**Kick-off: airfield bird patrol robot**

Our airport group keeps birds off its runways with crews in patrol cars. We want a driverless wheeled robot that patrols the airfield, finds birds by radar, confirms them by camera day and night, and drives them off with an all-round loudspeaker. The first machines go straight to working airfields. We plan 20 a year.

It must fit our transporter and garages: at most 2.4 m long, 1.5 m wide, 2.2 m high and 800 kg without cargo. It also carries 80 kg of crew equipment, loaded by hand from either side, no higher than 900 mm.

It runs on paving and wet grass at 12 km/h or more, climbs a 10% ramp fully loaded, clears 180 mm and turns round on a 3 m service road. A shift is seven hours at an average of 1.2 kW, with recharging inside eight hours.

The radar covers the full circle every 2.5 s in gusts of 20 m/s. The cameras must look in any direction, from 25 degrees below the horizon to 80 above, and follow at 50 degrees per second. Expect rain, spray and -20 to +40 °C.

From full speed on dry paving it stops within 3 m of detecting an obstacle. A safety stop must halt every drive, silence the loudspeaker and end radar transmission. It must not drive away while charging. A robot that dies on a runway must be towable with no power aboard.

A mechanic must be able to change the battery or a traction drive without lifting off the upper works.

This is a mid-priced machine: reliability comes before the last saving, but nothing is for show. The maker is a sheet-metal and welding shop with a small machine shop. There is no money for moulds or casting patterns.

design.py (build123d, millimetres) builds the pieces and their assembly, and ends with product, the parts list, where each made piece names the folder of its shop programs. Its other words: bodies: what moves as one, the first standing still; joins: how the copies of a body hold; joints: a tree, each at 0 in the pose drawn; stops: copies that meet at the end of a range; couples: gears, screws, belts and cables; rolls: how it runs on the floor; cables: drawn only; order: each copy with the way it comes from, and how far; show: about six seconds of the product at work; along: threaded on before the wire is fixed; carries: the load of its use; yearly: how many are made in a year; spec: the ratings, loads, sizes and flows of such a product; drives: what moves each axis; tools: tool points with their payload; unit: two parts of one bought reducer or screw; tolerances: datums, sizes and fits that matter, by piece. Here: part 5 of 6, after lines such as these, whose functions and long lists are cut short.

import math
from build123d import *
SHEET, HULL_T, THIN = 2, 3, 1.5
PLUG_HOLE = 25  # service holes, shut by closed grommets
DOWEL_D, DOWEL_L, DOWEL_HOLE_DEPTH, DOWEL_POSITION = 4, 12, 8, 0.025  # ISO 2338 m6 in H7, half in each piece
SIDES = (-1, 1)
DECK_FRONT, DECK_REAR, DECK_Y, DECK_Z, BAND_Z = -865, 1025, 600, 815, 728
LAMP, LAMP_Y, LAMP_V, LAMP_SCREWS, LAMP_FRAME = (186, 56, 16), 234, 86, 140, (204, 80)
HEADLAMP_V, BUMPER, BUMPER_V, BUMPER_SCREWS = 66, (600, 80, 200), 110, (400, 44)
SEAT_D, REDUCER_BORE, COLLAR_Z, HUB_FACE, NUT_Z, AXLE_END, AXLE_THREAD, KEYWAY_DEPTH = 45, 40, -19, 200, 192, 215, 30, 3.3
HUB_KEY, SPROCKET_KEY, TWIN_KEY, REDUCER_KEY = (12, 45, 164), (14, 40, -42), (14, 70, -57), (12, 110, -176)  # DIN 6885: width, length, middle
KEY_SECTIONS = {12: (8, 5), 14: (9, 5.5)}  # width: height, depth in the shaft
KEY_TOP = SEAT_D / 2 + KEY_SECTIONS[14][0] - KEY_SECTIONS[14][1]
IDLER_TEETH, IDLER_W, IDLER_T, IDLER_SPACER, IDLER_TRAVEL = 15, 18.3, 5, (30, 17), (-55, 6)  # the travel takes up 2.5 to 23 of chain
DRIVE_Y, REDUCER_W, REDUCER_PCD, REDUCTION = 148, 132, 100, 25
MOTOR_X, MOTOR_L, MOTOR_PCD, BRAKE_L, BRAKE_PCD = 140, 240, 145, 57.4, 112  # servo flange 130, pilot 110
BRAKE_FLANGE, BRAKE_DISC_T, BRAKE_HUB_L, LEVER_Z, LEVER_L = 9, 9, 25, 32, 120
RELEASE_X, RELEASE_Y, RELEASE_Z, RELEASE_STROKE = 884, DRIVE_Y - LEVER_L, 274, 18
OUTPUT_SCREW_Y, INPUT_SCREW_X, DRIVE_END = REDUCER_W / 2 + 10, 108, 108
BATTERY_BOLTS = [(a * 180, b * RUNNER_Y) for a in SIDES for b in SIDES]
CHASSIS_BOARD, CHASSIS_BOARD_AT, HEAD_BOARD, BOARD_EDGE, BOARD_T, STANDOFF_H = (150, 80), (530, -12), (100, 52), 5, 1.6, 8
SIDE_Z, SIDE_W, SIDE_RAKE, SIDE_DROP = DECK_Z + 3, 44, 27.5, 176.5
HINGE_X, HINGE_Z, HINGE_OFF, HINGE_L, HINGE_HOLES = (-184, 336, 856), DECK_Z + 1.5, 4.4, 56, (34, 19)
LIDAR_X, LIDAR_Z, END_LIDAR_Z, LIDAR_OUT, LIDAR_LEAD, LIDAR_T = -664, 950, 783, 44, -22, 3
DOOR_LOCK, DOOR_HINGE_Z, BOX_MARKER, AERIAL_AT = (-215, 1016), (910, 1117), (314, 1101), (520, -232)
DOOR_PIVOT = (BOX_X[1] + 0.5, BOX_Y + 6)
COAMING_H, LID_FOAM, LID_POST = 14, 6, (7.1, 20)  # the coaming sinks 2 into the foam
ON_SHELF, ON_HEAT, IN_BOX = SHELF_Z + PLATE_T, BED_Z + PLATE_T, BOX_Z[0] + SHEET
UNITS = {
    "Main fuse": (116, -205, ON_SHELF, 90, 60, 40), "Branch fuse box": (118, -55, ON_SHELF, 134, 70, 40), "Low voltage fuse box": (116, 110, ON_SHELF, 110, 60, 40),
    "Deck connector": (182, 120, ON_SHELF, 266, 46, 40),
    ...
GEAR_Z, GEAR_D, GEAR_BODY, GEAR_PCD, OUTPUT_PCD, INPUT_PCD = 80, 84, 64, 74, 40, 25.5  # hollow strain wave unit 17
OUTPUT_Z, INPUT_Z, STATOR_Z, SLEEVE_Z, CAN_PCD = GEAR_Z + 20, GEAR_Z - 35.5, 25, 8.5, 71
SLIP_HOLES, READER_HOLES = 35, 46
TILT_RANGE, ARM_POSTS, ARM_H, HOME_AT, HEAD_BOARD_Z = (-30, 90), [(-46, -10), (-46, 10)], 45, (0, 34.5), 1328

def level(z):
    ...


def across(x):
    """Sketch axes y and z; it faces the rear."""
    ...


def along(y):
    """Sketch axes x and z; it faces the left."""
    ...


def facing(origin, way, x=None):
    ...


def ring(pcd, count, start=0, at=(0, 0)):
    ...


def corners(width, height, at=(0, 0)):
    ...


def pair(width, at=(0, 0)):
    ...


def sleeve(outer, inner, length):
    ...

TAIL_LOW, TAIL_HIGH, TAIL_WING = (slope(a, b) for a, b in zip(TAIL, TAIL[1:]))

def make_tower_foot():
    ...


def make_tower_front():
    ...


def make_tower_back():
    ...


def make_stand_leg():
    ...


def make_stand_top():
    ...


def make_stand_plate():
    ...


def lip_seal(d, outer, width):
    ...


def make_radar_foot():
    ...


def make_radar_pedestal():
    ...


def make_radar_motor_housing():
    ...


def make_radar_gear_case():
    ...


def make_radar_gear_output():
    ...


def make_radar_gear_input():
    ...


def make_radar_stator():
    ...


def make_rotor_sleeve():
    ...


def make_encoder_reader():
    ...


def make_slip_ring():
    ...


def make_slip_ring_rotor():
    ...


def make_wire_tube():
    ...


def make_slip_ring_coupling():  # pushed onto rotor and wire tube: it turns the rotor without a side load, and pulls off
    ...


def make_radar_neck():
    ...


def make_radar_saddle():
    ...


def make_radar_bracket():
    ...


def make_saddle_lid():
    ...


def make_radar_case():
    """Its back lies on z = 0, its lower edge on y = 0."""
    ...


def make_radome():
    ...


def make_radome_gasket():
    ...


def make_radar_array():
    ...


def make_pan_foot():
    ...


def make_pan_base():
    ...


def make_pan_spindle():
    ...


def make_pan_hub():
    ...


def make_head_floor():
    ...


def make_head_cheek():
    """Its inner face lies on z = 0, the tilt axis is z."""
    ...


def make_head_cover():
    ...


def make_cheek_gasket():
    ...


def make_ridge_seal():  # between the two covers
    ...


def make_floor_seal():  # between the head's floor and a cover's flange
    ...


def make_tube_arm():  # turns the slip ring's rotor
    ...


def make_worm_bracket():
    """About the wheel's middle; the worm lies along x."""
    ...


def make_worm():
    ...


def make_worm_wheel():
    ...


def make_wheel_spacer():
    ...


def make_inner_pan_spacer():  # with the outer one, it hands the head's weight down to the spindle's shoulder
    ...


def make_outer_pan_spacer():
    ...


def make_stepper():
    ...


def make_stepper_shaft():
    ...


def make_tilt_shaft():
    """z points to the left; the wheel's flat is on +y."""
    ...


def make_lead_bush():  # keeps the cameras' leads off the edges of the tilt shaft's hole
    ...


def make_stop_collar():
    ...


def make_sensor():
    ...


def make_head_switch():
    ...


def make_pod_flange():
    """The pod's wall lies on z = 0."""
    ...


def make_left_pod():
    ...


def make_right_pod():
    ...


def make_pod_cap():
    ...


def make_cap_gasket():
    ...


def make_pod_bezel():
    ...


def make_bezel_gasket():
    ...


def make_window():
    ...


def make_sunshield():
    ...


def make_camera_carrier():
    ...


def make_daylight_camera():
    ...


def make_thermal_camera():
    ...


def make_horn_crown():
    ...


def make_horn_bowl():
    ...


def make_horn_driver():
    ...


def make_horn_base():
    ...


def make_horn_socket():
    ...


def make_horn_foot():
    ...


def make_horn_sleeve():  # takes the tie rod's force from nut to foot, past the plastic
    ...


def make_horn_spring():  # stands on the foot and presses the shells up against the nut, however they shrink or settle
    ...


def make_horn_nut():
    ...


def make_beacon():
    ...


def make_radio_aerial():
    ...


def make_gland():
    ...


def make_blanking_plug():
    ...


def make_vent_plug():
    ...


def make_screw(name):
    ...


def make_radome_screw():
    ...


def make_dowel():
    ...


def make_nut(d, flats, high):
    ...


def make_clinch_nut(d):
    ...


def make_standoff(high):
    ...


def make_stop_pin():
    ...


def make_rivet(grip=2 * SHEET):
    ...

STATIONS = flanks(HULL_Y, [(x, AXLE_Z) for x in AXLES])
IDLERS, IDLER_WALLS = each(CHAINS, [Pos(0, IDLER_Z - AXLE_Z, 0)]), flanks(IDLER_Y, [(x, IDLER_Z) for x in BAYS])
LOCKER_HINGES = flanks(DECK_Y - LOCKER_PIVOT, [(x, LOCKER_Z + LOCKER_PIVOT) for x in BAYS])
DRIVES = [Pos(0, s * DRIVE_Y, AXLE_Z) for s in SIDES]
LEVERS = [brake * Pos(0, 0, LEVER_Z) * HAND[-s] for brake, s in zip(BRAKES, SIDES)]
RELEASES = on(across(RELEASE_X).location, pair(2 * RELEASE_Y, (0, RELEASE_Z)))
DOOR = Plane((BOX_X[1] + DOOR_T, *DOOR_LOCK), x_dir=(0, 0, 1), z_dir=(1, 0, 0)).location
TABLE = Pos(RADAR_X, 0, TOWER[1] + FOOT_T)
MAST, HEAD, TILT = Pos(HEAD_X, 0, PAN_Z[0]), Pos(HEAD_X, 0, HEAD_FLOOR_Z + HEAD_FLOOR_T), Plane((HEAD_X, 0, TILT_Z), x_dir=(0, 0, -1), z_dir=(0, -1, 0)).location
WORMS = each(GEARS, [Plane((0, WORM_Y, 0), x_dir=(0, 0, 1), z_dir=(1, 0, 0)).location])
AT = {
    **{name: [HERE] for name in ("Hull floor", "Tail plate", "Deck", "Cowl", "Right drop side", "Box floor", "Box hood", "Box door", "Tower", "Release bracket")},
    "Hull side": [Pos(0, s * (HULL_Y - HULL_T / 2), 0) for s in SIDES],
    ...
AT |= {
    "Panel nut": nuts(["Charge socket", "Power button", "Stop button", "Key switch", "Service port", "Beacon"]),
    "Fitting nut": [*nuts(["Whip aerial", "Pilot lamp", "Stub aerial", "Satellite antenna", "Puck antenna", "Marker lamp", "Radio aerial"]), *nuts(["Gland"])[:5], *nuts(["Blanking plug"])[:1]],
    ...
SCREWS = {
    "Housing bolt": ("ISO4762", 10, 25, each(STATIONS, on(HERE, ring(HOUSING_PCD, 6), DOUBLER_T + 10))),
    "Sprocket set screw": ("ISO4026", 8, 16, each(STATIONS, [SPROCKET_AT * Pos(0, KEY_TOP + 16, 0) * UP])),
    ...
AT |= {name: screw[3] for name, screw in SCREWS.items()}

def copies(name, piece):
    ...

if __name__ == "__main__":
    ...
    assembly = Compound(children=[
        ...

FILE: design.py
        *copies("Tower front", make_tower_front()),  # Tower front
        *copies("Tower back", make_tower_back()),  # Tower back
        *copies("Stand plate", make_stand_plate()),  # Stand plate
        *copies("Tower foot", make_tower_foot()),  # Tower foot
        *copies("Stand leg", make_stand_leg()),  # Stand leg
        *copies("Stand top", make_stand_top()),  # Stand top
        *copies("Beacon", make_beacon()),  # Beacon
        *copies("Radio aerial", make_radio_aerial()),  # Radio aerial
        *copies("Gland", make_gland()),  # Gland
        *copies("Blanking plug", make_blanking_plug()),  # Blanking plug
        *copies("Vent plug", make_vent_plug()),  # Vent plug
        *copies("Radar foot", make_radar_foot()),  # Radar foot
        *copies("Radar pedestal", make_radar_pedestal()),  # Radar pedestal
        *copies("Rotor sleeve", make_rotor_sleeve()),  # Rotor sleeve
        *copies("Radar motor housing", make_radar_motor_housing()),  # Radar motor housing
        *copies("Radar gear case", make_radar_gear_case()),  # Radar gear case
        *copies("Radar gear output", make_radar_gear_output()),  # Radar gear output
        *copies("Radar gear input", make_radar_gear_input()),  # Radar gear input
        *copies("Radar stator", make_radar_stator()),  # Radar stator
        *copies("Radar rotor", sleeve(41.8, 33, 14)),  # Radar rotor
        *copies("Encoder ring", sleeve(50, 33, 5)),  # Encoder ring
        *copies("Encoder reader", make_encoder_reader()),  # Encoder reader
        *copies("Slip ring", make_slip_ring()),  # Slip ring
        *copies("Slip ring rotor", make_slip_ring_rotor()),  # Slip ring rotor
        *copies("Wire tube", make_wire_tube()),  # Wire tube
        *copies("Slip ring coupling", make_slip_ring_coupling()),  # Slip ring coupling
        *copies("Radar neck", make_radar_neck()),  # Radar neck
        *copies("Radar saddle", make_radar_saddle()),  # Radar saddle
        *copies("Saddle lid", make_saddle_lid()),  # Saddle lid
        *copies("Radar bracket", make_radar_bracket()),  # Radar bracket
        *copies("Radar case", make_radar_case()),  # Radar case
        *copies("Radar array", make_radar_array()),  # Radar array
        *copies("Radome gasket", make_radome_gasket()),  # Radome gasket
        *copies("Radome", make_radome()),  # Radome
        *copies("Radome screw", make_radome_screw()),  # Radome screw
        *copies("Pan foot", make_pan_foot()),  # Pan foot
        *copies("Pan base", make_pan_base()),  # Pan base
        *copies("Pan spindle", make_pan_spindle()),  # Pan spindle
        *copies("Pan hub", make_pan_hub()),  # Pan hub
        *copies("Head floor", make_head_floor()),  # Head floor
        *copies("Wheel spacer", make_wheel_spacer()),  # Wheel spacer
        *copies("Inner pan spacer", make_inner_pan_spacer()),  # Inner pan spacer
        *copies("Outer pan spacer", make_outer_pan_spacer()),  # Outer pan spacer
        *copies("Foot dowel", make_dowel()),  # Foot dowel
        *copies("Head dowel", make_dowel()),  # Head dowel
        *copies("Bracket dowel", make_dowel()),  # Bracket dowel
        *copies("Head switch", make_head_switch()),  # Head switch
        *copies("Head bearing outer ring", sleeve(37, 29.3, 7)),  # Head bearing outer ring
        *copies("Head bearing inner ring", sleeve(28.8, 25, 7)),  # Head bearing inner ring
        *copies("Worm bearing outer ring", sleeve(22, 13, 7)),  # Worm bearing outer ring
        *copies("Worm bearing inner ring", sleeve(12.5, 8, 7)),  # Worm bearing inner ring
        *copies("Worm wheel", make_worm_wheel()),  # Worm wheel
        *copies("Worm bracket", make_worm_bracket()),  # Worm bracket
        *copies("Worm", make_worm()),  # Worm
        *copies("Shim ring", sleeve(21.9, 16, 1)),  # Shim ring
        *copies("Stepper", make_stepper()),  # Stepper
        *copies("Stepper shaft", make_stepper_shaft()),  # Stepper shaft
        *copies("Arm standoff", make_standoff(ARM_H)),  # Arm standoff
        *copies("Tube arm", make_tube_arm()),  # Tube arm
        *copies("Head cheek", make_head_cheek()),  # Head cheek
        *copies("Head cover", make_head_cover()),  # Head cover
        *copies("Tilt shaft", make_tilt_shaft()),  # Tilt shaft
        *copies("Lead bush", make_lead_bush()),  # Lead bush
        *copies("Tilt seal", lip_seal(25, 40, 7)),  # Tilt seal
        *copies("Stop collar", make_stop_collar()),  # Stop collar
        *copies("Stop pin", make_stop_pin()),  # Stop pin
        *copies("Cheek gasket", make_cheek_gasket()),  # Cheek gasket
        *copies("Floor seal", make_floor_seal()),  # Floor seal
        *copies("Ridge seal", make_ridge_seal()),  # Ridge seal
        *copies("Bezel gasket", make_bezel_gasket()),  # Bezel gasket
        *copies("Sensor", make_sensor()),  # Sensor
        *copies("Pod flange", make_pod_flange()),  # Pod flange
        *copies("Left pod", make_left_pod()),  # Left pod
        *copies("Right pod", make_right_pod()),  # Right pod
        *copies("Daylight camera", make_daylight_camera()),  # Daylight camera
        *copies("Thermal camera", make_thermal_camera()),  # Thermal camera
        *copies("Sunshield", make_sunshield()),  # Sunshield
        *copies("Camera carrier", make_camera_carrier()),  # Camera carrier
        *copies("Pod bezel", make_pod_bezel()),  # Pod bezel
        *copies("Cap gasket", make_cap_gasket()),  # Cap gasket
        *copies("Pod cap", make_pod_cap()),  # Pod cap
        *copies("Glass window", make_window()),  # Glass window
        *copies("Germanium window", make_window()),  # Germanium window
        *copies("Horn base", make_horn_base()),  # Horn base
        *copies("Horn foot", make_horn_foot()),  # Horn foot
        *copies("Horn sleeve", make_horn_sleeve()),  # Horn sleeve
        *copies("Horn spring", make_horn_spring()),  # Horn spring
        *copies("Horn bowl", make_horn_bowl()),  # Horn bowl
        *copies("Horn crown", make_horn_crown()),  # Horn crown
        *copies("Horn driver", make_horn_driver()),  # Horn driver
        *copies("Horn socket", make_horn_socket()),  # Horn socket
        *copies("Horn nut", make_horn_nut()),  # Horn nut
        *copies("Panel nut", make_nut(22, 26, 2.5)),  # Panel nut
        *copies("Fitting nut", make_nut(16, 19, 2.8)),  # Fitting nut
        *copies("Lock nut", make_nut(16, 19, 2.8)),  # Lock nut
        *copies("Clinch nut M8", make_clinch_nut(8)),  # Clinch nut M8
        *copies("Clinch nut M6", make_clinch_nut(6)),  # Clinch nut M6

        *copies("Clinch nut M5", make_clinch_nut(5)),  # Clinch nut M5
        *copies("Clinch nut M4", make_clinch_nut(4)),  # Clinch nut M4
        *copies("Hinge rivet", make_rivet()),  # Hinge rivet
        *copies("Latch rivet", make_rivet()),  # Latch rivet
        *copies("Bracket rivet", make_rivet(SHEET + LIDAR_T)),  # Bracket rivet
        *copies("Housing bolt", make_screw("Housing bolt")),  # Housing bolt
        *copies("Sprocket set screw", make_screw("Sprocket set screw")),  # Sprocket set screw
        *copies("Idler bolt", make_screw("Idler bolt")),  # Idler bolt
        *copies("Cover screw", make_screw("Cover screw")),  # Cover screw
        *copies("Motor bolt", make_screw("Motor bolt")),  # Motor bolt
        *copies("Output set screw", make_screw("Output set screw")),  # Output set screw
        *copies("Input set screw", make_screw("Input set screw")),  # Input set screw
        *copies("Brake screw", make_screw("Brake screw")),  # Brake screw
        *copies("Encoder screw", make_screw("Encoder screw")),  # Encoder screw
        *copies("Reducer bolt", make_screw("Reducer bolt")),  # Reducer bolt
        *copies("Torque bolt", make_screw("Torque bolt")),  # Torque bolt
        *copies("Bumper screw", make_screw("Bumper screw")),  # Bumper screw
        *copies("Nose screw", make_screw("Nose screw")),  # Nose screw
        *copies("Battery bolt", make_screw("Battery bolt")),  # Battery bolt
        *copies("Heat plate bolt", make_screw("Heat plate bolt")),  # Heat plate bolt
        *copies("Release bracket bolt", make_screw("Release bracket bolt")),  # Release bracket bolt
        *copies("Fan screw", make_screw("Fan screw")),  # Fan screw
        *copies("Unit screw", make_screw("Unit screw")),  # Unit screw
        *copies("Shelf screw", make_screw("Shelf screw")),  # Shelf screw
        *copies("Board screw", make_screw("Board screw")),  # Board screw
        *copies("Board cover screw", make_screw("Board cover screw")),  # Board cover screw
        *copies("Tail screw", make_screw("Tail screw")),  # Tail screw
        *copies("Panel screw", make_screw("Panel screw")),  # Panel screw
        *copies("Lamp screw", make_screw("Lamp screw")),  # Lamp screw
        *copies("Deck screw", make_screw("Deck screw")),  # Deck screw
        *copies("Lid screw", make_screw("Lid screw")),  # Lid screw
        *copies("Lane screw", make_screw("Lane screw")),  # Lane screw
        *copies("Cowl screw", make_screw("Cowl screw")),  # Cowl screw
        *copies("Cowl lid screw", make_screw("Cowl lid screw")),  # Cowl lid screw
        *copies("Lidar screw", make_screw("Lidar screw")),  # Lidar screw
        *copies("Box bolt", make_screw("Box bolt")),  # Box bolt
        *copies("Hood screw", make_screw("Hood screw")),  # Hood screw
        *copies("Trestle bolt", make_screw("Trestle bolt")),  # Trestle bolt
        *copies("Foot bolt", make_screw("Foot bolt")),  # Foot bolt
        *copies("Foot screw", make_screw("Foot screw")),  # Foot screw
        *copies("Radar foot screw", make_screw("Radar foot screw")),  # Radar foot screw
        *copies("Pan foot screw", make_screw("Pan foot screw")),  # Pan foot screw
        *copies("Slip ring screw", make_screw("Slip ring screw")),  # Slip ring screw
        *copies("Reader screw", make_screw("Reader screw")),  # Reader screw
        *copies("Rotor screw", make_screw("Rotor screw")),  # Rotor screw
        *copies("Gear screw", make_screw("Gear screw")),  # Gear screw
        *copies("Neck screw", make_screw("Neck screw")),  # Neck screw
        *copies("Saddle screw", make_screw("Saddle screw")),  # Saddle screw
        *copies("Array screw", make_screw("Array screw")),  # Array screw
        *copies("Pan hub screw", make_screw("Pan hub screw")),  # Pan hub screw
        *copies("Wheel set screw", make_screw("Wheel set screw")),  # Wheel set screw
        *copies("Home screw", make_screw("Home screw")),  # Home screw
        *copies("Head switch screw", make_screw("Head switch screw")),  # Head switch screw
        *copies("Worm set screw", make_screw("Worm set screw")),  # Worm set screw
        *copies("Stepper screw", make_screw("Stepper screw")),  # Stepper screw
        *copies("Bracket screw", make_screw("Bracket screw")),  # Bracket screw
        *copies("Arm screw", make_screw("Arm screw")),  # Arm screw
        *copies("Cheek screw", make_screw("Cheek screw")),  # Cheek screw
        *copies("Head cover screw", make_screw("Head cover screw")),  # Head cover screw
        *copies("Stop screw", make_screw("Stop screw")),  # Stop screw
        *copies("Pod set screw", make_screw("Pod set screw")),  # Pod set screw
        *copies("Pod screw", make_screw("Pod screw")),  # Pod screw
        *copies("Camera screw", make_screw("Camera screw")),  # Camera screw
        *copies("Bezel screw", make_screw("Bezel screw")),  # Bezel screw
        *copies("Cap screw", make_screw("Cap screw")),  # Cap screw
        *copies("Purge screw", make_screw("Purge screw")),  # Purge screw
        *copies("Shield screw", make_screw("Shield screw")),  # Shield screw
        *copies("Horn bolt", make_screw("Horn bolt")),  # Horn bolt
        *copies("Tie rod", make_screw("Tie rod")),  # Tie rod
        *copies("Driver screw", make_screw("Driver screw")),  # Driver screw
    ])

# Pieces that the maker makes: material, finish, names
STEEL, SHEET_AL, BAR_AL, YELLOW, WHITE, GREY = "mild steel S235", "aluminium 5052-H32", "aluminium 6061-T6", "#f2ac00 paint", "#ecebe6 paint", "#8b9196 paint"
MADE = [
    (STEEL, YELLOW, "Hull floor, Hull side, Nose wing, Tail wing, Floor rail, Post, Cross beam, Bearer, Deck rib, Bed bar, Idler bracket, Torque lug, Baffle, Deck boss, Bearer boss, Locker, Locker door, "
                    "Lower baffle, Battery runner, Battery stop, Nose hatch, Fan wall, Tail plate, Hatch, Lamp frame, Lamp guard, Control panel, Deck, Deck lid, Coaming, "
                    "Duct collar, Skid, Box floor, Box hood, Box front, Box sill, Roof channel, Box door, Tower, Tower front, Tower back, Tower foot, Stand leg, Stand top, Stand plate"),
    ("structural steel S355", "black paint", "Drive plate, Axle doubler"), ("structural steel S355", GREY, "Radar bracket"), ("structural steel S355", "zinc steel", "Torque arm, Idler plate"),
    (STEEL, "zinc steel", "Crush tube, Skid spacer, Long idler spacer, Short idler spacer"),
    (SHEET_AL, YELLOW, "Cowl, Cowl lid, Cowl front, Cowl back, Aerial bracket, Left drop side, Right drop side, Left liner, Right liner, Side cap, Rail cap"), (BAR_AL, YELLOW, "Rail bar"),
    (SHEET_AL, "aluminium", "Chain cover, Release bracket, Heat plate, Shelf, Board cover, Tube arm, Camera carrier"),
    (SHEET_AL, GREY, "Saddle lid"), (SHEET_AL, WHITE, "Sunshield, Pod cap"),
    (BAR_AL, GREY, "Radar foot, Radar pedestal, Radar saddle, Radar case"), (BAR_AL, WHITE, "Pan foot, Pan base, Head cheek, Horn base, Horn nut"),
    (BAR_AL, "aluminium", "Radar motor housing, Wire tube, Pan hub, Head floor, Wheel spacer, Inner pan spacer, Outer pan spacer, Worm bracket, Stop collar, Pod flange, Horn foot, Horn sleeve"),
    ("structural steel S355", "blackened steel", "Bearing housing, Wheel hub"), ("structural steel S355", "steel", "Cone spacer"), ("alloy steel 42CrMo4", "steel", "End axle, Drive axle, Worm"),
    ("stainless steel 303", "stainless steel", "Rotor sleeve, Radar neck, Pan spindle, Tilt shaft"), ("stainless steel 304", "stainless steel", "Lidar bracket, Horn spring"),
    ("phosphor bronze", "bronze", "Worm wheel"), ("ASA", "white plastic", "Radome"),
    ("PA12", WHITE, "Head cover, Left pod, Right pod, Horn bowl, Horn crown"), ("PA12", "black plastic", "Pod bezel"), ("FR4", "green", "Chassis board, Head board"),
    ("rubber EPDM", "black rubber", "Cheek gasket, Bezel gasket, Cap gasket"), ("foam", "black rubber", "Nose gasket, Lid gasket, Cowl gasket, Radome gasket"),  # closed-cell EPDM
]
PITCHES = {3: 0.5, 4: 0.7, 5: 0.8, 6: 1, 8: 1.25, 10: 1.5, 12: 1.5, 16: 1.5, 22: 1, 30: 1.5}


def tapped(d, depth, plane=Plane.XY, spots=((0, 0),), male=False, pitch=None):
    return [{"male": male, "d": d, "pitch": pitch or PITCHES[d], "from": plane.from_local_coords(spot), "to": plane.from_local_coords((*spot, -depth))} for spot in spots]


def stud(d, length, pitch=None):
    return tapped(d, length, male=True, pitch=pitch)


def bought(name, material, finish, grams, threads=None):
    return {"bought": name, "material": material, "finish": finish, "grams": grams} | ({"threads": threads} if threads else {})


WHEEL, TAPER = "wheel 12 x 5, 6 x 114.3, with pneumatic tyre 600 x 180, 400 kg", "taper roller bearing 30208, 40 x 80 x 19.75"
REDUCER, MOTOR = "shaft-mounted hypoid gearbox 25:1, hollow shaft 40, 750 N m peak", "brushless servo motor 48 V 4 kW, 3000 rpm, 12.7 N m, flange 130, with winding thermistor"
BRAKE, WAVE = "spring-applied holding brake, size 10, 23 N m, with steel flange and monitored hand release, 24 V 30 W, bore 20", "strain wave reducer, hollow unit 17, 100 to 1, 24 N m, bore 19"
TORQUE_MOTOR, STEPPER = "frameless brushless motor kit 48 V, stator 60 x 10, 0.5 N m", "hybrid stepper motor 2 A, NEMA 17 face, 48 long, 0.55 N m"
SLIP_RING, CAM_LOCK, HINGE = "capsule slip ring 22, 6 x 5 A and Ethernet", "cam lock 16 x 18, quarter turn, with its tongue", "stainless butt hinge 56 x 56"
DOOR_HINGE, LATCH = "weld-on hinge 11 x 60 with a stop at 110 degrees", "spring bolt latch 52, bolt 8, stroke 24"
LOCKER_HINGE_UNIT, RELEASE = "weld-on continuous hinge 180 x 40 with a stop at 90 degrees", "ratchet-locking pull control with T-handle and wire, stroke 18"
IDLER = "idler sprocket 12B-1, 15 teeth, on a sealed ball bearing, bore 16.2, 4.75 kN static"
BOUGHT = {
    "Tyre": bought(WHEEL, "rubber", "black rubber", 8500), "Rim": bought(WHEEL, "aluminium A356", "black paint", 4500),
    "Taper bearing outer ring": bought(TAPER, "bearing steel 100Cr6", "ground steel", 139), "Taper bearing inner ring": bought(TAPER, "bearing steel 100Cr6", "ground steel", 281),
    "Shaft seal": bought("rotary shaft seal 60 x 80 x 8, type A, nbr", "rubber", "black rubber", 40), "Tilt seal": bought("rotary shaft seal 25 x 40 x 7, type A, nbr", "rubber", "black rubber", 12),
    **{name: bought(f"parallel key DIN6885 A {w} x {KEY_SECTIONS[w][0]} x {length}, steel C45", "steel C45", "steel", round(w * KEY_SECTIONS[w][0] * length * 0.0075))
       for name, (w, length, _) in (("Hub key", HUB_KEY), ("Sprocket key", SPROCKET_KEY), ("Twin key", TWIN_KEY), ("Reducer key", REDUCER_KEY))},
    "Axle nut": bought("flanged axle lock nut M30x1.5", "steel", "zinc steel", 130, tapped(30, 17, level(20))),
    "Cone shim": bought("shim ring DIN 988 40 x 50 x 1", "steel", "steel", 5.5),
    "Wheel bolt": bought("domed wheel bolt M12x1.5 with a 60 degree cone seat, class 10.9", "steel", "chrome", 75, tapped(12, 30, level(-10), male=True)),
    "Sprocket": bought("sprocket 12B-1, 20 teeth, bore 45, two keyways 14, hardened", "steel C45", "steel", 1440, tapped(8, 9.7, along(KEY_TOP + 0.3))),
    "Twin sprocket": bought("double simplex sprocket 12B-1, 2 x 20 teeth, bore 45, two keyways 14, hardened", "steel C45", "steel", 2560, tapped(8, 9.7, along(KEY_TOP + 0.3))),
    "Idler sprocket": bought(IDLER, "steel C45", "steel", 470), "Idler inner ring": bought(IDLER, "bearing steel 100Cr6", "ground steel", 37),
    "Idler nut": bought("low T-slot nut M16, 28 x 28 x 14", "steel", "zinc steel", 54, tapped(16, 14, level(IDLER_T - 1), pitch=2)),
    "Wear strip": bought("self-adhesive wear strip 30 x 3", "PA6", "white plastic", 53),
    "Torque bush": bought("rubber-metal bush 12 x 32 x 24, 4 kN radial", "steel and rubber", "black rubber", 70), "Torque washer": {"bought": "ISO7089 M12"}, "Torque nut": {"bought": "ISO4032 M12"},
    "Chain": bought("roller chain 12B-1, simplex, 94 pitches", "steel", "grey steel", 2200),
    "Reducer case": bought(REDUCER, "aluminium A380", "blue paint", 8800, tapped(8, 16, across(MOTOR_X), ring(MOTOR_PCD, 4, 45))
                           + [thread for s in SIDES for thread in tapped(10, 22, facing((0, s * REDUCER_W / 2, 0), (0, s, 0)), ring(REDUCER_PCD, 4, 45))]),
    "Reducer output": bought(REDUCER, "steel", "steel", 2800, tapped(8, 10, across(-REDUCER_BORE / 2), pair(2 * OUTPUT_SCREW_Y))),
    "Reducer input": bought(REDUCER, "steel", "steel", 880, tapped(5, 6.2, level(20), [(INPUT_SCREW_X, 0)])),
    "Drive motor": bought(MOTOR, "aluminium", "black paint", 9800, tapped(6, 16, across(MOTOR_X + MOTOR_L), ring(BRAKE_PCD, 3, 90))), "Drive motor shaft": bought(MOTOR, "steel", "steel", 5200),
    "Brake": bought(BRAKE, STEEL, "zinc steel", 3100, tapped(4, 10, level(BRAKE_L), pair(72))), "Brake lever": bought(BRAKE, STEEL, "zinc steel", 105),
    "Release switch": bought(BRAKE, "zinc", "black paint", 55), "Brake hub": bought(BRAKE, "steel", "steel", 88), "Brake disc": bought(BRAKE, "aluminium with friction linings", "dark grey paint", 170),
    "Brake circlip": bought("shaft circlip DIN 471 20 x 1.2, groove 19 x 1.3", "spring steel", "blackened spring steel", 1.3),
    "Release guide": bought(RELEASE, "steel", "zinc steel", 28, stud(16, 12)), "Release handle": bought(RELEASE, "steel", "red paint", 45),
    "Motor encoder": bought("magnetic shaft-end encoder 58, 4096 steps, 5 V", "aluminium", "aluminium", 180),
    "Battery": bought("lithium iron phosphate battery 51.2 V 200 Ah in a steel case, with BMS protection and thermistors, and 500 W of heating run from the charger", "steel", "dark grey paint", 90000, tapped(8, -16, spots=BATTERY_BOLTS)),
    "Fan": bought("axial fan 120 x 120 x 25, 24 V 5 W, 135 m3/h", "PBT", "black plastic", 160),
    "Shelf mount": bought("rubber buffer mount 25 x 20 M6, stud 18 mm and tapped hole", "steel and rubber", "black rubber", 30, stud(6, 18) + tapped(6, 8, level(20))),
    "Main fuse": bought("fuse block 80 V with fuses of 300 A, 63 A and 50 A", "PBT", "black plastic", 300), "Main contactor": bought("DC contactor 400 A with precharge, coil 24 V", "PBT", "black plastic", 650),
    "Bus bar": bought("covered two-pole bus bar 600 A", "PBT", "red plastic", 700), "Branch fuse box": bought("fuse box 58 V, four branches of 20 A", "PBT", "black plastic", 250),
    "Low voltage fuse box": bought("blade fuse box 32 V, two feeds with four fuses of 2 to 15 A each", "PBT", "black plastic", 190),
    "Payload contactor": bought("two-pole DC contactor 80 V 25 A with mirror contact, coil 24 V", "PBT", "black plastic", 330),
    "Charge contactor": bought("DC contactor 80 V 100 A, coil 48 V", "PBT", "black plastic", 200),
    "Deck connector": bought("connector rail with twelve keyed through-couplers", "PA6", "grey plastic", 340),
    "Roadside radio": bought("vehicle-to-roadside radio unit 24 V 8 W, Ethernet", "aluminium", "black paint", 240),
    "Head switch": bought("miniature Ethernet switch, three ports, 24 V 1 W", "aluminium", "black paint", 30),
    "Converter 24 V": bought("DC converter 48 V to 24 V, 600 W", "aluminium", "aluminium", 900), "Converter 12 V": bought("DC converter 48 V to 12 V, 240 W", "aluminium", "aluminium", 600),
    "Safety relay": bought("two-channel safety relay 24 V, ten inputs, six outputs, with radio stop receiver", "PA6", "yellow plastic", 400),
    "Computer": bought("fanless vehicle computer 12 V 60 W", "aluminium", "dark grey paint", 2800),
    "Network switch": bought("Ethernet switch, eight ports, 12 V 6 W, with power outputs", "aluminium", "dark grey paint", 550), "Router": bought("5G router 12 V 10 W", "aluminium", "black paint", 350),
    "Inertial receiver": bought("dual-antenna RTK receiver with inertial unit, 12 V 4 W", "aluminium", "red paint", 380),
    "Motor driver": bought("brushless servo driver 48 V, 100 A, 250 A peak, CAN, safe torque off", "aluminium", "aluminium", 2600),
    "Amplifier": bought("audio amplifier with player, 48 V 300 W", "aluminium", "black paint", 2600), "Radar driver": bought("servo driver 48 V, 8 A, 16 A peak, CAN", "aluminium", "aluminium", 300),
    "Payload hub": bought("payload hub 24 V, Ethernet and CAN, two feeds with fused outputs", "aluminium", "dark grey paint", 420),
    "Board standoff": bought("brass board pillar M3 x 8 with stud", "brass", "brass", 2, stud(3, 6) + tapped(3, 6, level(STANDOFF_H))),
    "Arm standoff": bought("brass pillar M3 x 45 with stud", "brass", "brass", 10, stud(3, 6) + tapped(3, 6, level(ARM_H))),
    "Tail lamp": bought("sealed LED tail lamp 24 V 4 W", "PC", "#b3261a plastic", 160, tapped(5, -10, spots=pair(LAMP_SCREWS))),
    "Headlamp": bought("sealed white LED headlamp 24 V 4 W", "PC", "white plastic", 160, tapped(5, -10, spots=pair(LAMP_SCREWS))),
    "Bumper": bought("safety bumper 600 x 80 x 200 on an aluminium rail, 2 NC", "aluminium and polyurethane", "black plastic", 1300, tapped(6, -14, spots=corners(*BUMPER_SCREWS))),
    "Charge socket": bought("charge socket 58 V 50 A with pilot contacts and lid", "PA6", "black plastic", 150, stud(22, 12)),
    "Power button": bought("sealed latching push button 22 mm, 1 NO", "stainless steel", "dark grey paint", 40, stud(22, 12)),
    "Stop button": bought("emergency stop button 22 mm, short body, 2 NC", "PC", "red plastic", 60, stud(22, 12)), "Key switch": bought("sealed key switch 22 mm", "zinc", "chrome", 90, stud(22, 12)),
    "Service port": bought("capped circular service connector 22 mm", "PA6", "black plastic", 50, stud(22, 12)), "Pilot lamp": bought("LED pilot lamp 16 mm, 24 V 0.4 W", "PC", "#d9a520 plastic", 8, stud(16, 12)),
    "Whip aerial": bought("whip antenna with elbow, panel mount", "TPE", "black plastic", 25, stud(16, 12)), "Stub aerial": bought("stub antenna, panel mount", "stainless steel", "stainless steel", 25, stud(16, 12)),
    "Satellite antenna": bought("GNSS survey antenna 132", "ASA", "#d5d9e0 plastic", 380, stud(16, 12)), "Puck antenna": bought("5G puck antenna 84", "ASA", "white plastic", 130, stud(16, 12)),
    "Radio aerial": bought("roadside radio antenna on a swivel foot", "ASA", "white plastic", 260, stud(16, 12)), "Beacon": bought("red LED beacon 24 V 6 W", "PC", "#9e1020 plastic", 380, stud(22, 12)),
    "Marker lamp": bought("amber LED marker lamp 24 V 1 W", "PC", "#ff7a10 plastic", 40, stud(16, 12)), "Corner lamp": bought("self-adhesive white LED strip lamp 24 V 2 W", "PC", "white plastic", 35),
    "Lidar": bought("dome lidar 65 x 65, 12 V 7 W", "aluminium", "dark grey paint", 265, tapped(4, -10, spots=pair(48))),
    "Gland": bought("short brass cable gland M16x1.5", "brass", "dark grey paint", 22, stud(16, 8)), "Grommet": bought("open rubber grommet for a 50 hole", "rubber EPDM", "black rubber", 10),
    "Blanking plug": bought("capped blanking plug M16x1.5", "PA6", "black plastic", 7, stud(16, 12)), "Vent plug": bought("membrane vent plug M12x1.5", "PA6", "black plastic", 2.5, stud(12, 10)),
    "Lead grommet": bought("push-in cable grommet with a tapered barb, bore 8, groove 2", "rubber EPDM", "black rubber", 1),
    "Lead bush": bought("push-in cable bush for a 13 hole, bore 11", "PA6", "black plastic", 0.4),
    "Hull grommet": bought("push-in cable grommet with a tapered barb, bore 8, groove 3", "rubber EPDM", "black rubber", 1),
    **{name: bought(f"closed rubber grommet for a {PLUG_HOLE} hole, groove {wall}", "rubber NBR", "black rubber", 4) for name, wall in (("Oil port plug", HULL_T), ("Deck plug", SHEET))},
    "Lane board": bought("film-faced birch plywood board 1200 x 224 x 12, cut and drilled, with sealed edges", "birch plywood", "#4a3426 plastic", 2190),
    "Duct gasket": bought("self-adhesive foam ring 76 x 60", "foam", "black rubber", 1.5), "Floor seal": bought("self-adhesive closed-cell foam strip 8 x 3", "foam", "black rubber", 0.5),
    "Door seal": bought("self-adhesive hollow door seal 12 x 17", "rubber EPDM", "black rubber", 270), "Ridge seal": bought("T-section sealing strip 8 x 4", "rubber EPDM", "black rubber", 2),
    "Locker seal": bought("self-adhesive edge strip 2 x 1.5", "rubber EPDM", "black rubber", 1.8),
    "Eye bolt": bought("eye bolt M16 with a long shank, 700 kg", "stainless steel", "stainless steel", 290, stud(16, 60, 2)), "Eye nut": {"bought": "ISO4032 M16"},
    "Cam lock": bought(CAM_LOCK, "zinc", "chrome", 55, stud(16, 18)), "Locker tongue": bought(CAM_LOCK, "steel", "zinc steel", 32), "Door tongue": bought(CAM_LOCK, "steel", "zinc steel", 29),
    "Hinge fixed leaf": bought(HINGE, "stainless steel", "stainless steel", 36), "Hinge moving leaf": bought(HINGE, "stainless steel", "stainless steel", 29),
    "Sill leaf": bought(LOCKER_HINGE_UNIT, STEEL, YELLOW, 65), "Flap leaf": bought(LOCKER_HINGE_UNIT, STEEL, YELLOW, 48),
    "Door hinge pin": bought(DOOR_HINGE, STEEL, YELLOW, 35), "Door hinge socket": bought(DOOR_HINGE, STEEL, YELLOW, 22),
    "Latch": bought(LATCH, "stainless steel", "stainless steel", 58), "Latch bolt": bought(LATCH, "stainless steel", "stainless steel", 50), "Latch keeper": bought("keeper for a bolt of 8", "stainless steel", "stainless steel", 24),
    "Radar gear case": bought(WAVE, "alloy steel", "grey steel", 680), "Radar gear output": bought(WAVE, "bearing steel", "bright steel", 200, tapped(3, 4.5, level(20), ring(OUTPUT_PCD, 12))),
    "Radar gear input": bought(WAVE, "alloy steel", "bright steel", 120, tapped(3, -4.5, level(INPUT_Z - GEAR_Z), ring(INPUT_PCD, 6))),
    "Radar stator": bought(TORQUE_MOTOR, "laminated silicon steel", "copper", 140), "Radar rotor": bought(TORQUE_MOTOR, "steel ring with neodymium magnets", "nickel", 54),
    "Encoder ring": bought("absolute ring encoder 50, bore 33, multiturn", "steel", "blackened steel", 35),
    "Encoder reader": bought("absolute ring encoder 50, bore 33, multiturn", "aluminium", "green", 22, tapped(3, -6, spots=ring(READER_HOLES, 2, 90))),
    "Slip ring": bought(SLIP_RING, "aluminium", "black paint", 40), "Slip ring rotor": bought(SLIP_RING, "PBT", "black plastic", 12),
    "Slip ring coupling": bought("silicone sleeve 15 x 25 for a shaft of 12", "silicone", "white rubber", 2),
    "Radome screw": bought("flanged button screw ISO 7380-2 M4 x 22", "stainless steel", "stainless steel", 2.8, stud(4, 22)),
    **{f"{name} dowel": {"bought": f"ISO2338 {DOWEL_D}x{DOWEL_L}"} for name in ("Foot", "Head", "Bracket")}, "Lid post": {"bought": f"STANDOFF M5x{LID_POST[1]}"},
    "Radar array": bought("radar module, 128 elements, with receiver and signal processor, 24 V 90 W", "aluminium", "aluminium", 3800),
    **{f"{name} bearing {part} ring": {"bought": f"BEARING {size}"} for name, size in (("Head", 6805), ("Worm", 608)) for part in ("inner", "outer")},
    "Shim ring": bought("shim ring 16 x 22 x 1", "steel", "steel", 1.4),
    "Stepper": bought(STEPPER, "laminated steel", "black paint", 300, tapped(3, 4.5, spots=corners(31, 31))), "Stepper shaft": bought(STEPPER, "stainless steel 303", "ground steel", 70),
    "Stop pin": bought("slotted spring pin ISO 8752 5 x 20, heavy duty, 17.54 kN", "spring steel", "oiled spring steel", 1.82),
    "Sensor": bought("side-facing proximity sensor 12, range 4, with M4 stud, 5 V", "PBT", "black plastic", 5, stud(4, 7)),
    "Daylight camera": bought("zoom camera module 30 x, 100BASE-TX Ethernet, 24 V 6 W", "aluminium", "black paint", 620, tapped(4, -8, level(-40), pair(70))),
    "Thermal camera": bought("thermal camera module 640 x 512 with a 50 mm lens, 100BASE-TX Ethernet, 24 V 4 W", "aluminium", "black paint", 560, tapped(4, -8, level(-40), pair(70))),
    "Glass window": bought("coated glass window 76 x 3", "glass", "clear", 34), "Germanium window": bought("germanium window 76 x 3", "glass", "dark grey paint", 72),
    "Horn driver": bought("compression driver 100 W 16 ohm", "steel", "black paint", 1300), "Horn socket": bought("sealed loudspeaker junction with M12 stud", "PA6", "black plastic", 30, stud(12, 7)),
    "Panel nut": bought("hex lock nut M22x1, 26 across flats, 2.5 high", "brass", "nickel", 4, tapped(22, -2.5)),
    **{name: bought("hex lock nut M16x1.5, 19 across flats, 2.8 high", "brass", "nickel", 3, tapped(16, -2.8)) for name in ("Fitting nut", "Lock nut", "Release nut")},
    **{f"Clinch nut M{d}": {"bought": f"CLINCH M{d}"} for d in (4, 5, 6)},
    "Clinch nut M8": bought("self-clinching nut M8 for a 10.5 hole", "steel", "zinc steel", 3.5, tapped(8, -6.4, level(-0.9))),
    **{f"{name} rivet": {"bought": f"RIVET 4x{SHEET + t}"} for name, t in (("Hinge", SHEET), ("Latch", SHEET), ("Bracket", LIDAR_T))},
    **{name: {"bought": f"{kind} {'' if kind == 'TAPPING' else 'M'}{d}x{length}", "finish": "stainless steel" if d < 10 and name not in ("Home screw", "Stop screw") else "zinc steel"}  # sensors see plain steel best
       for name, (kind, d, length, _) in SCREWS.items()},
}


def every(names, pick=None):
    """The copies of these pieces, or those with the numbers picked."""
    return [f"{name}-{k}" for name in names.split(", ") for k in pick or range(1, len(AT[name]) + 1)]


def share(names, k, shares):
    """The copies that belong to the k-th of several like assemblies."""
    return [copy for name in names.split(", ") for n in [len(AT[name]) // shares] for copy in every(name)[k * n:(k + 1) * n]]


def place_of(copy):
    name, _, k = copy.rpartition("-")
    return AT[name][int(k) - 1]


def spot(frame, *point):
    return (frame * Pos(*point)).position


def joined(how, these, those):
    """Shares the first copies out evenly among the second."""
    return [[copy, those[k * len(those) // len(these)], how] for k, copy in enumerate(these)]


def put(these, way=(0, 0, 1), travel=400):
    return [{"put": these, "from": way, "travel": travel}]


def fit(these, way=(0, 0, 1), travel=70):
    """Each copy comes in along its own axis."""
    steps = {}
    for copy in these:
        frame = place_of(copy)
        steps.setdefault(tuple(round(v, 5) + 0 for v in spot(frame, *way) - frame.position), []).append(copy)
    return [{"put": group, "from": axis, "travel": travel} for axis, group in steps.items()]


def tuck(these, lift, out, way=(0, 0, 1)):
    """Each copy is carried in from the side, and then goes the last of its way along its own axis."""
    return [{"put": [copy], "path": [spot(place_of(copy), *Vector(way) * lift) - place_of(copy).position, out]} for copy in these]


def screw_in(these):
    return [step for name in dict.fromkeys(copy.rpartition("-")[0] for copy in these) for step in fit([copy for copy in these if copy.startswith(name + "-")], travel=SCREWS[name][2] + 4)]


def one_by_one(how, name):
    return [step for copy in every(name) for step in how([copy])]


def aside(name, steps, **way_in):
    return [{"group": name, "steps": steps}, {"put": ["@" + name]} | ({"path": way_in["path"]} if "path" in way_in else {"from": way_in.get("way", (0, 0, 1)), "travel": way_in.get("travel", 400)})]


def hinge(name, on_body, at, axis, **more):
    return {"name": name, "type": "hinge", "on": on_body, "moves": name, "at": at, "axis": axis} | more


HANDS = ("left", "right")
WHEELS = [f"{hand} {end} wheel" for hand in HANDS for end in ("front", "middle", "rear")]
AXLE_OF = ["End axle-1", "Drive axle-1", "End axle-2", "End axle-3", "Drive axle-2", "End axle-4"]
SPROCKET_OF = ["Sprocket-1", "Twin sprocket-1", "Sprocket-2", "Sprocket-3", "Twin sprocket-2", "Sprocket-4"]
DROP_SIDES, LINERS, HULL_SIDES = every("Left drop side, Right drop side"), every("Left liner, Right liner"), every("Hull side")
KEYS_OF = [share("Twin key", k // 3, 2) if k % 3 == 1 else share("Sprocket key", (k + 1) // 2, 4) for k in range(6)]
LOCKERS = [f"{hand} {end} locker" for hand in HANDS for end in ("front", "rear")]
DOWN, REAR = (0, 0, -1), (1, 0, 0)

bodies = {
    "chassis": ["Hull floor-1"],
    **{f"idler {k + 1}": [copy] for k, copy in enumerate(every("Idler sprocket"))},
    **{name: [AXLE_OF[k], SPROCKET_OF[k], *KEYS_OF[k], *share("Tyre, Rim, Wheel hub, Wheel bolt, Axle nut, Hub key, Sprocket set screw, Cone spacer, Cone shim, Taper bearing inner ring", k, 6),
              *(share("Reducer output, Reducer key, Output set screw", k // 3, 2) if k % 3 == 1 else ())] for k, name in enumerate(WHEELS)},
    **{f"{hand} rotor": share("Drive motor shaft, Reducer input, Input set screw, Brake hub, Brake disc, Brake circlip", k, 2) for k, hand in enumerate(HANDS)},
    **{f"{hand} {name.lower()}": share(name, k, 2) for k, hand in enumerate(HANDS) for name in ("Brake lever", "Release handle")},
    **{name: [*share("Locker door, Locker seal, Flap leaf", k, 4), *share("Cam lock, Lock nut", k, 5)] for k, name in enumerate(LOCKERS)},
    **{f"{name} lock": share("Locker tongue", k, 4) for k, name in enumerate(LOCKERS)},
    "radar": [*every("Radar gear output, Radar neck, Neck screw, Radar saddle, Saddle lid, Radar bracket, Saddle screw, Radar case, Radar array, Array screw, Radome gasket, Radome, Radome screw, Vent plug"),
              *every("Gland", range(8, 12)), "Wire tube-1", "Slip ring coupling-1", "Slip ring rotor-1"],
    "radar rotor": every("Radar gear input, Rotor sleeve, Radar rotor, Encoder ring, Rotor screw"),
    "pan": [*every("Pan hub, Pan hub screw, Head floor, Head bearing outer ring, Worm bracket, Bracket screw, Worm bearing outer ring, Shim ring, Stepper, Stepper screw, Arm standoff, Tube arm, Arm screw, "
                   "Head cheek, Cheek screw, Purge screw, Cheek gasket, Floor seal, Ridge seal, Head cover, Head cover screw, Tilt seal, Stop pin, Sensor, Head board, "
                   "Outer pan spacer, Head dowel, Bracket dowel, Head switch, Head switch screw"), *share("Board standoff, Board screw, Wire tube, Slip ring coupling, Slip ring rotor", 1, 2)],
    "tilt": [*every("Tilt shaft, Lead bush, Stop collar, Stop screw, Pod flange, Pod set screw, Pod screw, Left pod, Right pod, Camera carrier, Daylight camera, Thermal camera, Camera screw, Bezel gasket, Pod bezel, Bezel screw, "
                    "Cap gasket, Pod cap, Cap screw, Glass window, Germanium window, Sunshield, Shield screw, Wheel set screw"), *share("Head bearing inner ring, Worm wheel", 1, 2)],
    **{f"{name} worm": share("Worm, Worm set screw, Worm bearing inner ring, Stepper shaft", k, 2) for k, name in enumerate(("pan", "tilt"))},
    **{f"{hand} drop side": [DROP_SIDES[k], LINERS[k], *share("Rail bar, Rail cap, Side cap, Corner lamp, Hinge moving leaf, Latch", k, 2), *share("Hinge rivet, Latch keeper", k + 2, 4), *share("Latch rivet", k, 4),
                             *share("Latch rivet", k + 6, 8)] for k, hand in enumerate(HANDS)},
    **{f"{hand} latch": [f"Latch bolt-{k + 1}"] for k, hand in enumerate(HANDS)},
    "door": [*every("Box door, Door hinge socket"), "Cam lock-5", "Lock nut-5"], "door lock": ["Door tongue-1"],
}

joints = [
    *(hinge(name, "chassis", station.position, (0, -1, 0)) for name, station in zip(WHEELS, STATIONS)),
    *(hinge(f"{hand} rotor", "chassis", drive.position, REAR) for hand, drive in zip(HANDS, DRIVES)),
    *(hinge(f"idler {k + 1}", "chassis", idler.position, (0, -1, 0)) for k, idler in enumerate(IDLERS)),
    hinge("radar", "chassis", spot(TABLE, 0, 0, OUTPUT_Z), (0, 0, 1)), hinge("radar rotor", "chassis", spot(TABLE, 0, 0, GEAR_Z), (0, 0, 1)),
    hinge("pan", "chassis", HEAD.position, (0, 0, 1)), hinge("tilt", "pan", TILT.position, (0, 1, 0), range=TILT_RANGE),
    hinge("pan worm", "pan", WORMS[0].position, REAR), hinge("tilt worm", "pan", WORMS[1].position, DOWN),
    *(hinge(f"{hand} drop side", "chassis", (HINGE_X[1], s * (DECK_Y + HINGE_OFF), HINGE_Z), (-s, 0, 0), range=(0, SIDE_DROP), after={f"{hand} latch": 24}, holds_by="hand") for hand, s in zip(HANDS, SIDES)),
    *(hinge(f"{hand} latch", f"{hand} drop side", AT["Latch bolt"][k].position, REAR, type="slide", range=(0, 24), holds_by=share("Latch, Latch bolt", k, 2)) for k, hand in enumerate(HANDS)),  # its own spring
    hinge("door", "chassis", (*DOOR_PIVOT, DOOR_HINGE_Z[0]), (0, 0, 1), range=(0, 110), after={"door lock": 90}, lifts_off=True),
    hinge("door lock", "door", DOOR.position, REAR, range=(0, 90), holds_by=["Cam lock-5", "Door tongue-1"]),
    *(hinge(name, "chassis", LOCKER_HINGES[k].position, (-SIDES[k // 2], 0, 0), range=(0, 90), after={f"{name} lock": 90}, holds_by="hand") for k, name in enumerate(LOCKERS)),
    *(hinge(f"{name} lock", name, AT["Cam lock"][k].position, (0, SIDES[k // 2], 0), range=(0, 90), holds_by=every("Cam lock, Locker tongue", [k + 1])) for k, name in enumerate(LOCKERS)),
    # With both handles pulled, the robot can be towed by its eye bolts; it doesn't drive until both levers are back on their switches
    *(hinge(f"{hand} release handle", "chassis", RELEASES[k].position, REAR, type="slide", range=(0, RELEASE_STROKE), holds_by=share("Release guide, Release handle", k, 2)) for k, hand in enumerate(HANDS)),
    *(hinge(f"{hand} brake lever", "chassis", LEVERS[k].position, (0, 0, SIDES[k]), range=(0, math.degrees(RELEASE_STROKE / LEVER_L))) for k, hand in enumerate(HANDS)),
]

joins = [
    # MIG seams on steel, TIG on aluminium
    *joined("weld", every("Hull side, Floor rail, Bed bar, Battery runner"), ["Hull floor-1"]), *joined("weld", every("Idler bracket, Battery stop"), every("Floor rail, Battery runner")),
    *(join for name in ("Post", "Baffle", "Lower baffle", "Drive plate", "Axle doubler", "Locker") for join in joined("weld", every(name), HULL_SIDES)),
    *(join for side in HULL_SIDES for join in joined("weld", every("Cross beam, Nose wing, Tail wing, Bearer"), [side])),
    *joined("weld", every("Deck boss, Bearer boss"), every("Cross beam, Bearer")), *joined("weld", LINERS, DROP_SIDES), *joined("weld", every("Rail bar") * 2, DROP_SIDES + LINERS),
    *joined("weld", every("Rail cap"), every("Rail bar")),
    *joined("weld", every("Deck rib, Duct collar, Coaming"), ["Deck-1"]),
    *(join for plate in every("Tower front, Tower back") for join in joined("weld", every("Tower, Tower foot"), [plate])),
    *(join for plate in every("Stand plate") for join in joined("weld", every("Stand leg, Stand top"), [plate])),
    *joined("weld", every("Lamp frame, Fan wall"), ["Tail plate-1"]), *joined("weld", every("Lamp guard"), every("Lamp frame")), *joined("weld", every("Torque lug"), ["Bearer-1"]),
    *joined("weld", every("Sill leaf, Flap leaf"), every("Locker, Locker door")), *joined("weld", every("Cowl front, Cowl back, Aerial bracket"), ["Cowl-1"]), *joined("weld", every("Side cap"), DROP_SIDES),
    *joined("weld", every("Box front, Box sill, Roof channel, Door hinge pin"), ["Box hood-1"]), *joined("weld", every("Door hinge socket"), ["Box door-1"]),
    # Clinch nuts and grommets
    *joined("press", every("Clinch nut M6"), ["Tail plate-1"] * 8 + ["Deck-1"] * 3 + ["Cowl-1"] * 4 + ["Box floor-1"] * 6 + ["Tower-1"] * 4),
    *joined("press", every("Clinch nut M5"), ["Tail wing-1", "Tail plate-1", *["Cowl-1"] * 4, "Stand top-1", *["Hull floor-1"] * 3]),
    *joined("press", every("Clinch nut M4")[:8], every("Fan wall")), *joined("press", every("Clinch nut M4")[8:], ["Box floor-1"]), *joined("press", every("Clinch nut M8, Lid post"), ["Deck-1"]),
    *joined("snap", every("Grommet"), ["Deck-1"] * 2 + ["Box floor-1", "Box hood-1"]), *joined("snap", every("Lead grommet"), ["Cowl-1"] * 4 + ["Deck-1"] * 4 + ["Nose hatch-1"]),
    *joined("snap", every("Hull grommet"), HULL_SIDES), *joined("snap", every("Oil port plug"), HULL_SIDES), *joined("snap", every("Deck plug"), ["Deck-1"]), ["Duct gasket-1", "Duct collar-1", "glue"],
    # Bearings, seals and pins. The ball bearings are transition fits, shut in by shoulders and spacers
    *joined("press", every("Taper bearing outer ring"), every("Bearing housing")), *joined("press", every("Taper bearing inner ring")[::2], AXLE_OF),
    *joined("press", every("Shaft seal")[:12], every("Bearing housing")), *joined("press", every("Shaft seal")[12:], ["Radar pedestal-1", "Pan base-1"]),
    *joined("snap", every("Brake circlip"), every("Drive motor shaft")), *joined("press", every("Torque bush"), every("Torque lug")),
    *joined("press", every("Tilt seal"), every("Head cheek")), *joined("press", every("Stop pin"), ["Head cheek-1"]),
    *joined("press", every("Head bearing outer ring"), ["Pan hub-1", "Pan hub-1", *every("Head cheek")]), *joined("press", every("Head bearing inner ring"), ["Pan spindle-1", "Tilt shaft-1"]),
    *joined("press", every("Worm bearing outer ring"), every("Worm bracket")), *joined("press", every("Worm bearing inner ring"), every("Worm")),
    *joined("press", every("Slip ring coupling"), every("Wire tube")), *joined("press", every("Slip ring rotor"), every("Slip ring coupling")), ["Lead bush-1", "Tilt shaft-1", "press"],
    *joined("press", every("Foot dowel"), ["Radar foot-1", "Pan foot-1", "Pan foot-1"]), *joined("press", every("Head dowel"), ["Head floor-1"]), *joined("press", every("Bracket dowel"), every("Worm bracket")),
    # Bonded motor parts, wire tubes, windows, sealing strips and lamps
    *joined("glue", every("Radar rotor, Encoder ring"), ["Rotor sleeve-1"]), ["Radar stator-1", "Radar motor housing-1", "glue"],
    *joined("glue", every("Wire tube"), ["Radar neck-1", "Tube arm-1"]),
    *joined("glue", every("Glass window, Germanium window"), every("Pod bezel")), *joined("glue", every("Corner lamp"), every("Side cap")),
    ["Door seal-1", "Box hood-1", "glue"], ["Lid gasket-1", "Deck lid-1", "glue"], ["Nose gasket-1", "Nose hatch-1", "glue"], ["Ridge seal-1", "Head cover-1", "glue"],
    *joined("glue", every("Locker seal"), every("Locker door")), *joined("glue", every("Wear strip"), ["Hull floor-1"]), *joined("glue", every("Floor seal"), ["Head floor-1"]),
]


def cartridge(k):
    mine = lambda names: share(names, k, 6)
    inner, outer = (share("Taper bearing outer ring, Taper bearing inner ring", 2 * k + n, 12) for n in (0, 1))
    return aside(f"axle cartridge {k + 1}", [
        *put(mine("Bearing housing")), *fit(inner), *fit(mine("Shaft seal")[:1], DOWN), *fit([AXLE_OF[k]], DOWN, 260), *fit(mine("Cone spacer"), travel=220), *fit(mine("Cone shim"), travel=120),
        *fit(outer, travel=120), *fit(mine("Shaft seal")[1:], DOWN, 100), *fit([*KEYS_OF[k], *(share("Reducer key", k // 3, 2) if k % 3 == 1 else ())], (0, 1, 0)),
        *tuck(mine("Hub key"), 6, (0, SIDES[k // 3] * 100, 0), (0, 1, 0))], way=(0, SIDES[k // 3], 0))


def axle_sprocket(k):
    """The end ones come down over the battery's runners and the bed bars."""
    inward = Vector(0, -SIDES[k // 3], 0)
    return {"put": [SPROCKET_OF[k]], "path": [inward * 260] if k % 3 == 1 else [inward * 90, (0, 0, 15), inward * 170]}


def idler(k):
    mine = lambda names: share(names, k, 4)
    return aside(f"idler {k + 1}", [*put(mine("Idler sprocket, Idler inner ring")), *fit(mine("Long idler spacer, Short idler spacer"))], path=[(-90, 0, 0), (0, -SIDES[k // 2] * 200, 0), (0, 0, 600)])


def chain_cover(k):
    """The front ones pass by the nose hatch, the rear ones by the tail."""
    end = SIDES[k % 2]
    return {"put": share("Chain cover", k, 4), "path": [(end * 50, 0, 0), (0, -SIDES[k // 2] * 280, 0), (end * 1200, 0, 0)]}


def units_at(z):
    """The bought boxes that stand at this height, and their screws."""
    return [*put(every(", ".join(name for name, unit in UNITS.items() if unit[2] == z))), *screw_in([copy for copy in every("Unit screw") if abs(place_of(copy).position.Z - z) < 5])]


def drive_unit(k):
    mine = lambda names: share(names, k, 2)
    return aside(f"{HANDS[k]} drive unit", [
        *put(mine("Reducer case, Reducer output, Reducer input")), *put(mine("Drive motor, Drive motor shaft"), REAR), *screw_in(mine("Motor bolt, Input set screw, Output set screw")),
        *fit(mine("Torque arm")), *screw_in(mine("Reducer bolt"))], path=[(0, -SIDES[k] * (DRIVE_Y + OUTPUT_SCREW_Y + 10 - DRIVE_END), 0), (0, 0, 15), (-1400, 0, 0)])


def fan_wall(k):
    return aside(f"{HANDS[k]} fan wall", [*put(share("Fan wall", k, 2)), *fit(every("Clinch nut M4")[4 * k:4 * k + 4])], way=-TAIL_LOW.z_dir)


def worm_drive(k, way):
    mine = lambda names: share(names, k, 2)
    worm = aside(f"worm {k + 1}", [*put(mine("Worm")), *fit(mine("Worm bearing outer ring, Worm bearing inner ring"))], way=spot(WORMS[k], 0, 0, 1) - WORMS[k].position, travel=90)
    return aside(f"worm drive {k + 1}", [*put(mine("Worm bracket")), *worm, *fit(mine("Shim ring")), *fit(mine("Stepper, Stepper shaft"), DOWN), *screw_in(mine("Stepper screw, Worm set screw"))], way=way, travel=150)


def cheek(k):
    return [*put([f"Head cheek-{k + 1}"]), *fit(share("Head bearing outer ring, Head bearing inner ring", k + 2, 4)), *fit([f"Cheek gasket-{k + 1}"], DOWN)]

def pod(k):
    mine, front = lambda names: share(names, k, 2), (-1, 0, 0)
    sled = aside(f"{HANDS[k]} camera", [*put(mine("Camera carrier")), *put([every("Daylight camera, Thermal camera")[k]]), *screw_in(mine("Camera screw"))], way=front)
    return aside(f"{HANDS[k]} pod", [*put([every("Left pod, Right pod")[k]]), *sled, *fit(mine("Pod flange")), *screw_in(mine("Pod screw")), *fit(mine("Bezel gasket")),
                                     *fit(mine("Cap gasket")), *fit(mine("Pod bezel, Pod cap")), *screw_in(mine("Bezel screw, Cap screw")),
                                     *fit([every("Glass window, Germanium window")[k]]), *put(mine("Sunshield")), *screw_in(mine("Shield screw"))], way=(0, SIDES[k], 0))


def drop_side(k):
    mine = lambda names: share(names, k, 2)
    return aside(f"{HANDS[k]} side", [
        *put([DROP_SIDES[k]]), *put(mine("Side cap"), REAR), *put([LINERS[k]], (0, -SIDES[k], -2)),
        *aside(f"{HANDS[k]} hand rail", [*put(mine("Rail bar")), *fit(mine("Rail cap"))]),
        *fit([*mine("Corner lamp"), f"Latch keeper-{k + 3}"]),
        *fit(mine("Hinge fixed leaf, Hinge moving leaf")), *put(mine("Latch, Latch bolt"), (0, SIDES[k], 0)),
        *fit([*share("Hinge rivet", k + 2, 4), *share("Latch rivet", k, 4), *share("Latch rivet", k + 6, 8)])], path=[(35, 0, 0), (0, 0, 400)])


# Every screw in metal goes in with medium thread locker, which also seals its hole. The metal-to-metal faces of pedestal, saddle, pan base, head floor, pod flanges,
# tower and cowl get a film of sealant. Neither is drawn
order = [
    # Hull
    *put(["Hull floor-1"]), *put(every("Bed bar, Battery runner")), *put(every("Floor rail")), *put(every("Idler bracket, Battery stop")), *put(HULL_SIDES[:1], (0, -1, 0)), *put(HULL_SIDES[1:], (0, 1, 0)),
    *fit(every("Drive plate, Axle doubler")), *put(every("Bearer, Lower baffle")), *put(every("Baffle")), *put(every("Post")),
    *put(every("Cross beam")), *put(every("Deck boss, Bearer boss"), travel=60), *put(every("Torque lug"), (-1, 0, 0), 200),
    *fit(every("Nose wing, Tail wing, Locker")), *fit(every("Sill leaf, Flap leaf")), *fit(every("Locker door")),
    *fit([*every("Clinch nut M5")[:4], *every("Clinch nut M5")[28:], *every("Hull grommet, Oil port plug")], travel=10),
    *fit(every("Crush tube"), (0, 1, 0), 120), *fit(every("Torque bush"), travel=30), *put(every("Wear strip"), travel=60),
    *fit(every("Headlamp")), *screw_in(share("Lamp screw", 1, 2)),
    # Running gear
    *(step for k in range(6) for step in cartridge(k)), *screw_in(every("Housing bolt")), *fit(every("Wheel hub"), travel=100), *fit(every("Axle nut")),
    *map(axle_sprocket, range(6)), *screw_in(every("Sprocket set screw")),
    *(step for k in range(4) for step in idler(k)), *fit(every("Idler nut"), DOWN), *fit(every("Idler plate")), *screw_in(every("Idler bolt")), {"put": every("Chain"), "in_place": "opened"},
    chain_cover(1), chain_cover(3), *screw_in(every("Cover screw", (3, 4, 7, 8))),
    *drive_unit(0), *drive_unit(1), *fit(every("Torque washer")), *screw_in(every("Torque bolt")), *fit(every("Torque nut"), travel=25),
    chain_cover(0), chain_cover(2), *screw_in(every("Cover screw", (1, 2, 5, 6))),
    *fit(every("Brake, Brake lever, Release switch, Brake hub, Brake disc"), travel=90), *screw_in(every("Brake screw")), *fit(every("Brake circlip")), *fit(every("Motor encoder")), *screw_in(every("Encoder screw")),
    # Electrics and tail
    *aside("motor drivers", [*put(["Heat plate-1"]), *units_at(ON_HEAT)], way=REAR, travel=600),
    *aside("releases", [*put(["Release bracket-1"]), *fit(every("Release guide, Release handle")), *fit(every("Release nut"))], way=REAR),
    *screw_in(every("Heat plate bolt, Release bracket bolt")), *fit(every("Shelf mount")),
    *aside("shelf", [*put(["Shelf-1"]), *units_at(ON_SHELF), *fit(share("Board standoff", 0, 2)),
                     *put(["Chassis board-1"]), *screw_in(share("Board screw", 0, 2)), *put(["Board cover-1"]), *screw_in(every("Board cover screw"))],
           path=[(0, 0, 2), (525, 0, 0), (0, 0, -18), (500, 0, 0)]), *screw_in(every("Shelf screw")),  # by the tail
    *aside("tail", [*put(["Tail plate-1"]), *fit(every("Lamp frame")), *fit(every("Lamp guard")), *fan_wall(0), *fan_wall(1),
                    *fit([*every("Clinch nut M6")[:8], *every("Clinch nut M5")[4:8]], travel=10), *fit(every("Fan")), *screw_in(every("Fan screw")),
                    *(step for copy, s in zip(every("Tail lamp"), SIDES) for step in tuck([copy], 2, (0, s * 400, 0))), *screw_in(share("Lamp screw", 0, 2)),
                    *fit(every("Charge socket, Power button, Hatch")), *fit(every("Panel nut")[:2]), *screw_in(share("Panel screw", 1, 2))], way=REAR), *screw_in(every("Tail screw")),
    *aside("controls", [*put(["Control panel-1"]), *fit(every("Stop button, Key switch, Service port, Pilot lamp")), *fit(every("Whip aerial")), *fit([*every("Panel nut")[2:7], *every("Fitting nut")[:5]])],
           way=TAIL_WING.z_dir), *screw_in(share("Panel screw", 0, 2)),
    *put(every("Locker seal")), *fit(every("Cam lock")[:4]), *fit(every("Lock nut")[:4]), *fit(every("Locker tongue"), DOWN),
    # Deck
    *aside("deck", [*put(["Deck-1"]), *put(every("Deck rib"), DOWN), *put(["Duct collar-1"]), *put(["Coaming-1"]), *put(["Coaming-2"]),
                    *put(every("Lid post"), DOWN, 30), *fit([*every("Clinch nut M8"), *every("Clinch nut M6")[8:11], *every("Grommet")[:2], *every("Lead grommet")[4:8], *every("Deck plug")])]),
    *screw_in(every("Deck screw")), *put(every("Eye bolt, Duct gasket")), *fit(every("Eye nut"), travel=25), *aside("deck lid", [*put(["Deck lid-1"]), *put(["Lid gasket-1"], DOWN)]), *screw_in(every("Lid screw")),
    *aside("cowl", [*put(["Cowl-1"]), *tuck(every("Clinch nut M6")[11:15], 10, (500, 0, 0)), *put(["Cowl front-1"], (-1, 0, 0)), *put(["Cowl back-1"], REAR), *put(every("Aerial bracket")),
                    *tuck(every("Lead grommet")[:2], 8, (-100, 0, 0)), *fit(every("Lead grommet")[2:4]),
                    *fit(every("Clinch nut M5")[8:24], travel=8), *fit([*every("Stub aerial, Satellite antenna"), *every("Marker lamp, Latch keeper", (1, 2))]), *fit(share("Latch rivet", 2, 4)),
                    *tuck(every("Fitting nut")[5:7], 12, (-400, 0, 0)), *tuck(every("Fitting nut", (8, 9, 11, 12)), 45, (0, 0, -250))]),
    *put(["Cowl gasket-1"]), *aside("cowl lid", [*put(["Cowl lid-1"]), *put(["Puck antenna-1"]), *fit(["Fitting nut-10"])]), *screw_in(every("Cowl lid screw")),
    *screw_in(every("Cowl screw")), *fit(every("Lidar bracket")), *fit(every("Bracket rivet")), *one_by_one(fit, "Lidar"), *screw_in(every("Lidar screw")),
    # Equipment box with radar and loudspeaker
    *put(every("Skid")), *fit(every("Skid spacer")[:6]),
    *aside("box floor", [*put(["Box floor-1"]), *fit([*every("Clinch nut M6")[15:21], *every("Clinch nut M4")[8:], "Grommet-3"], travel=15), *units_at(IN_BOX)]), *screw_in(every("Box bolt")),
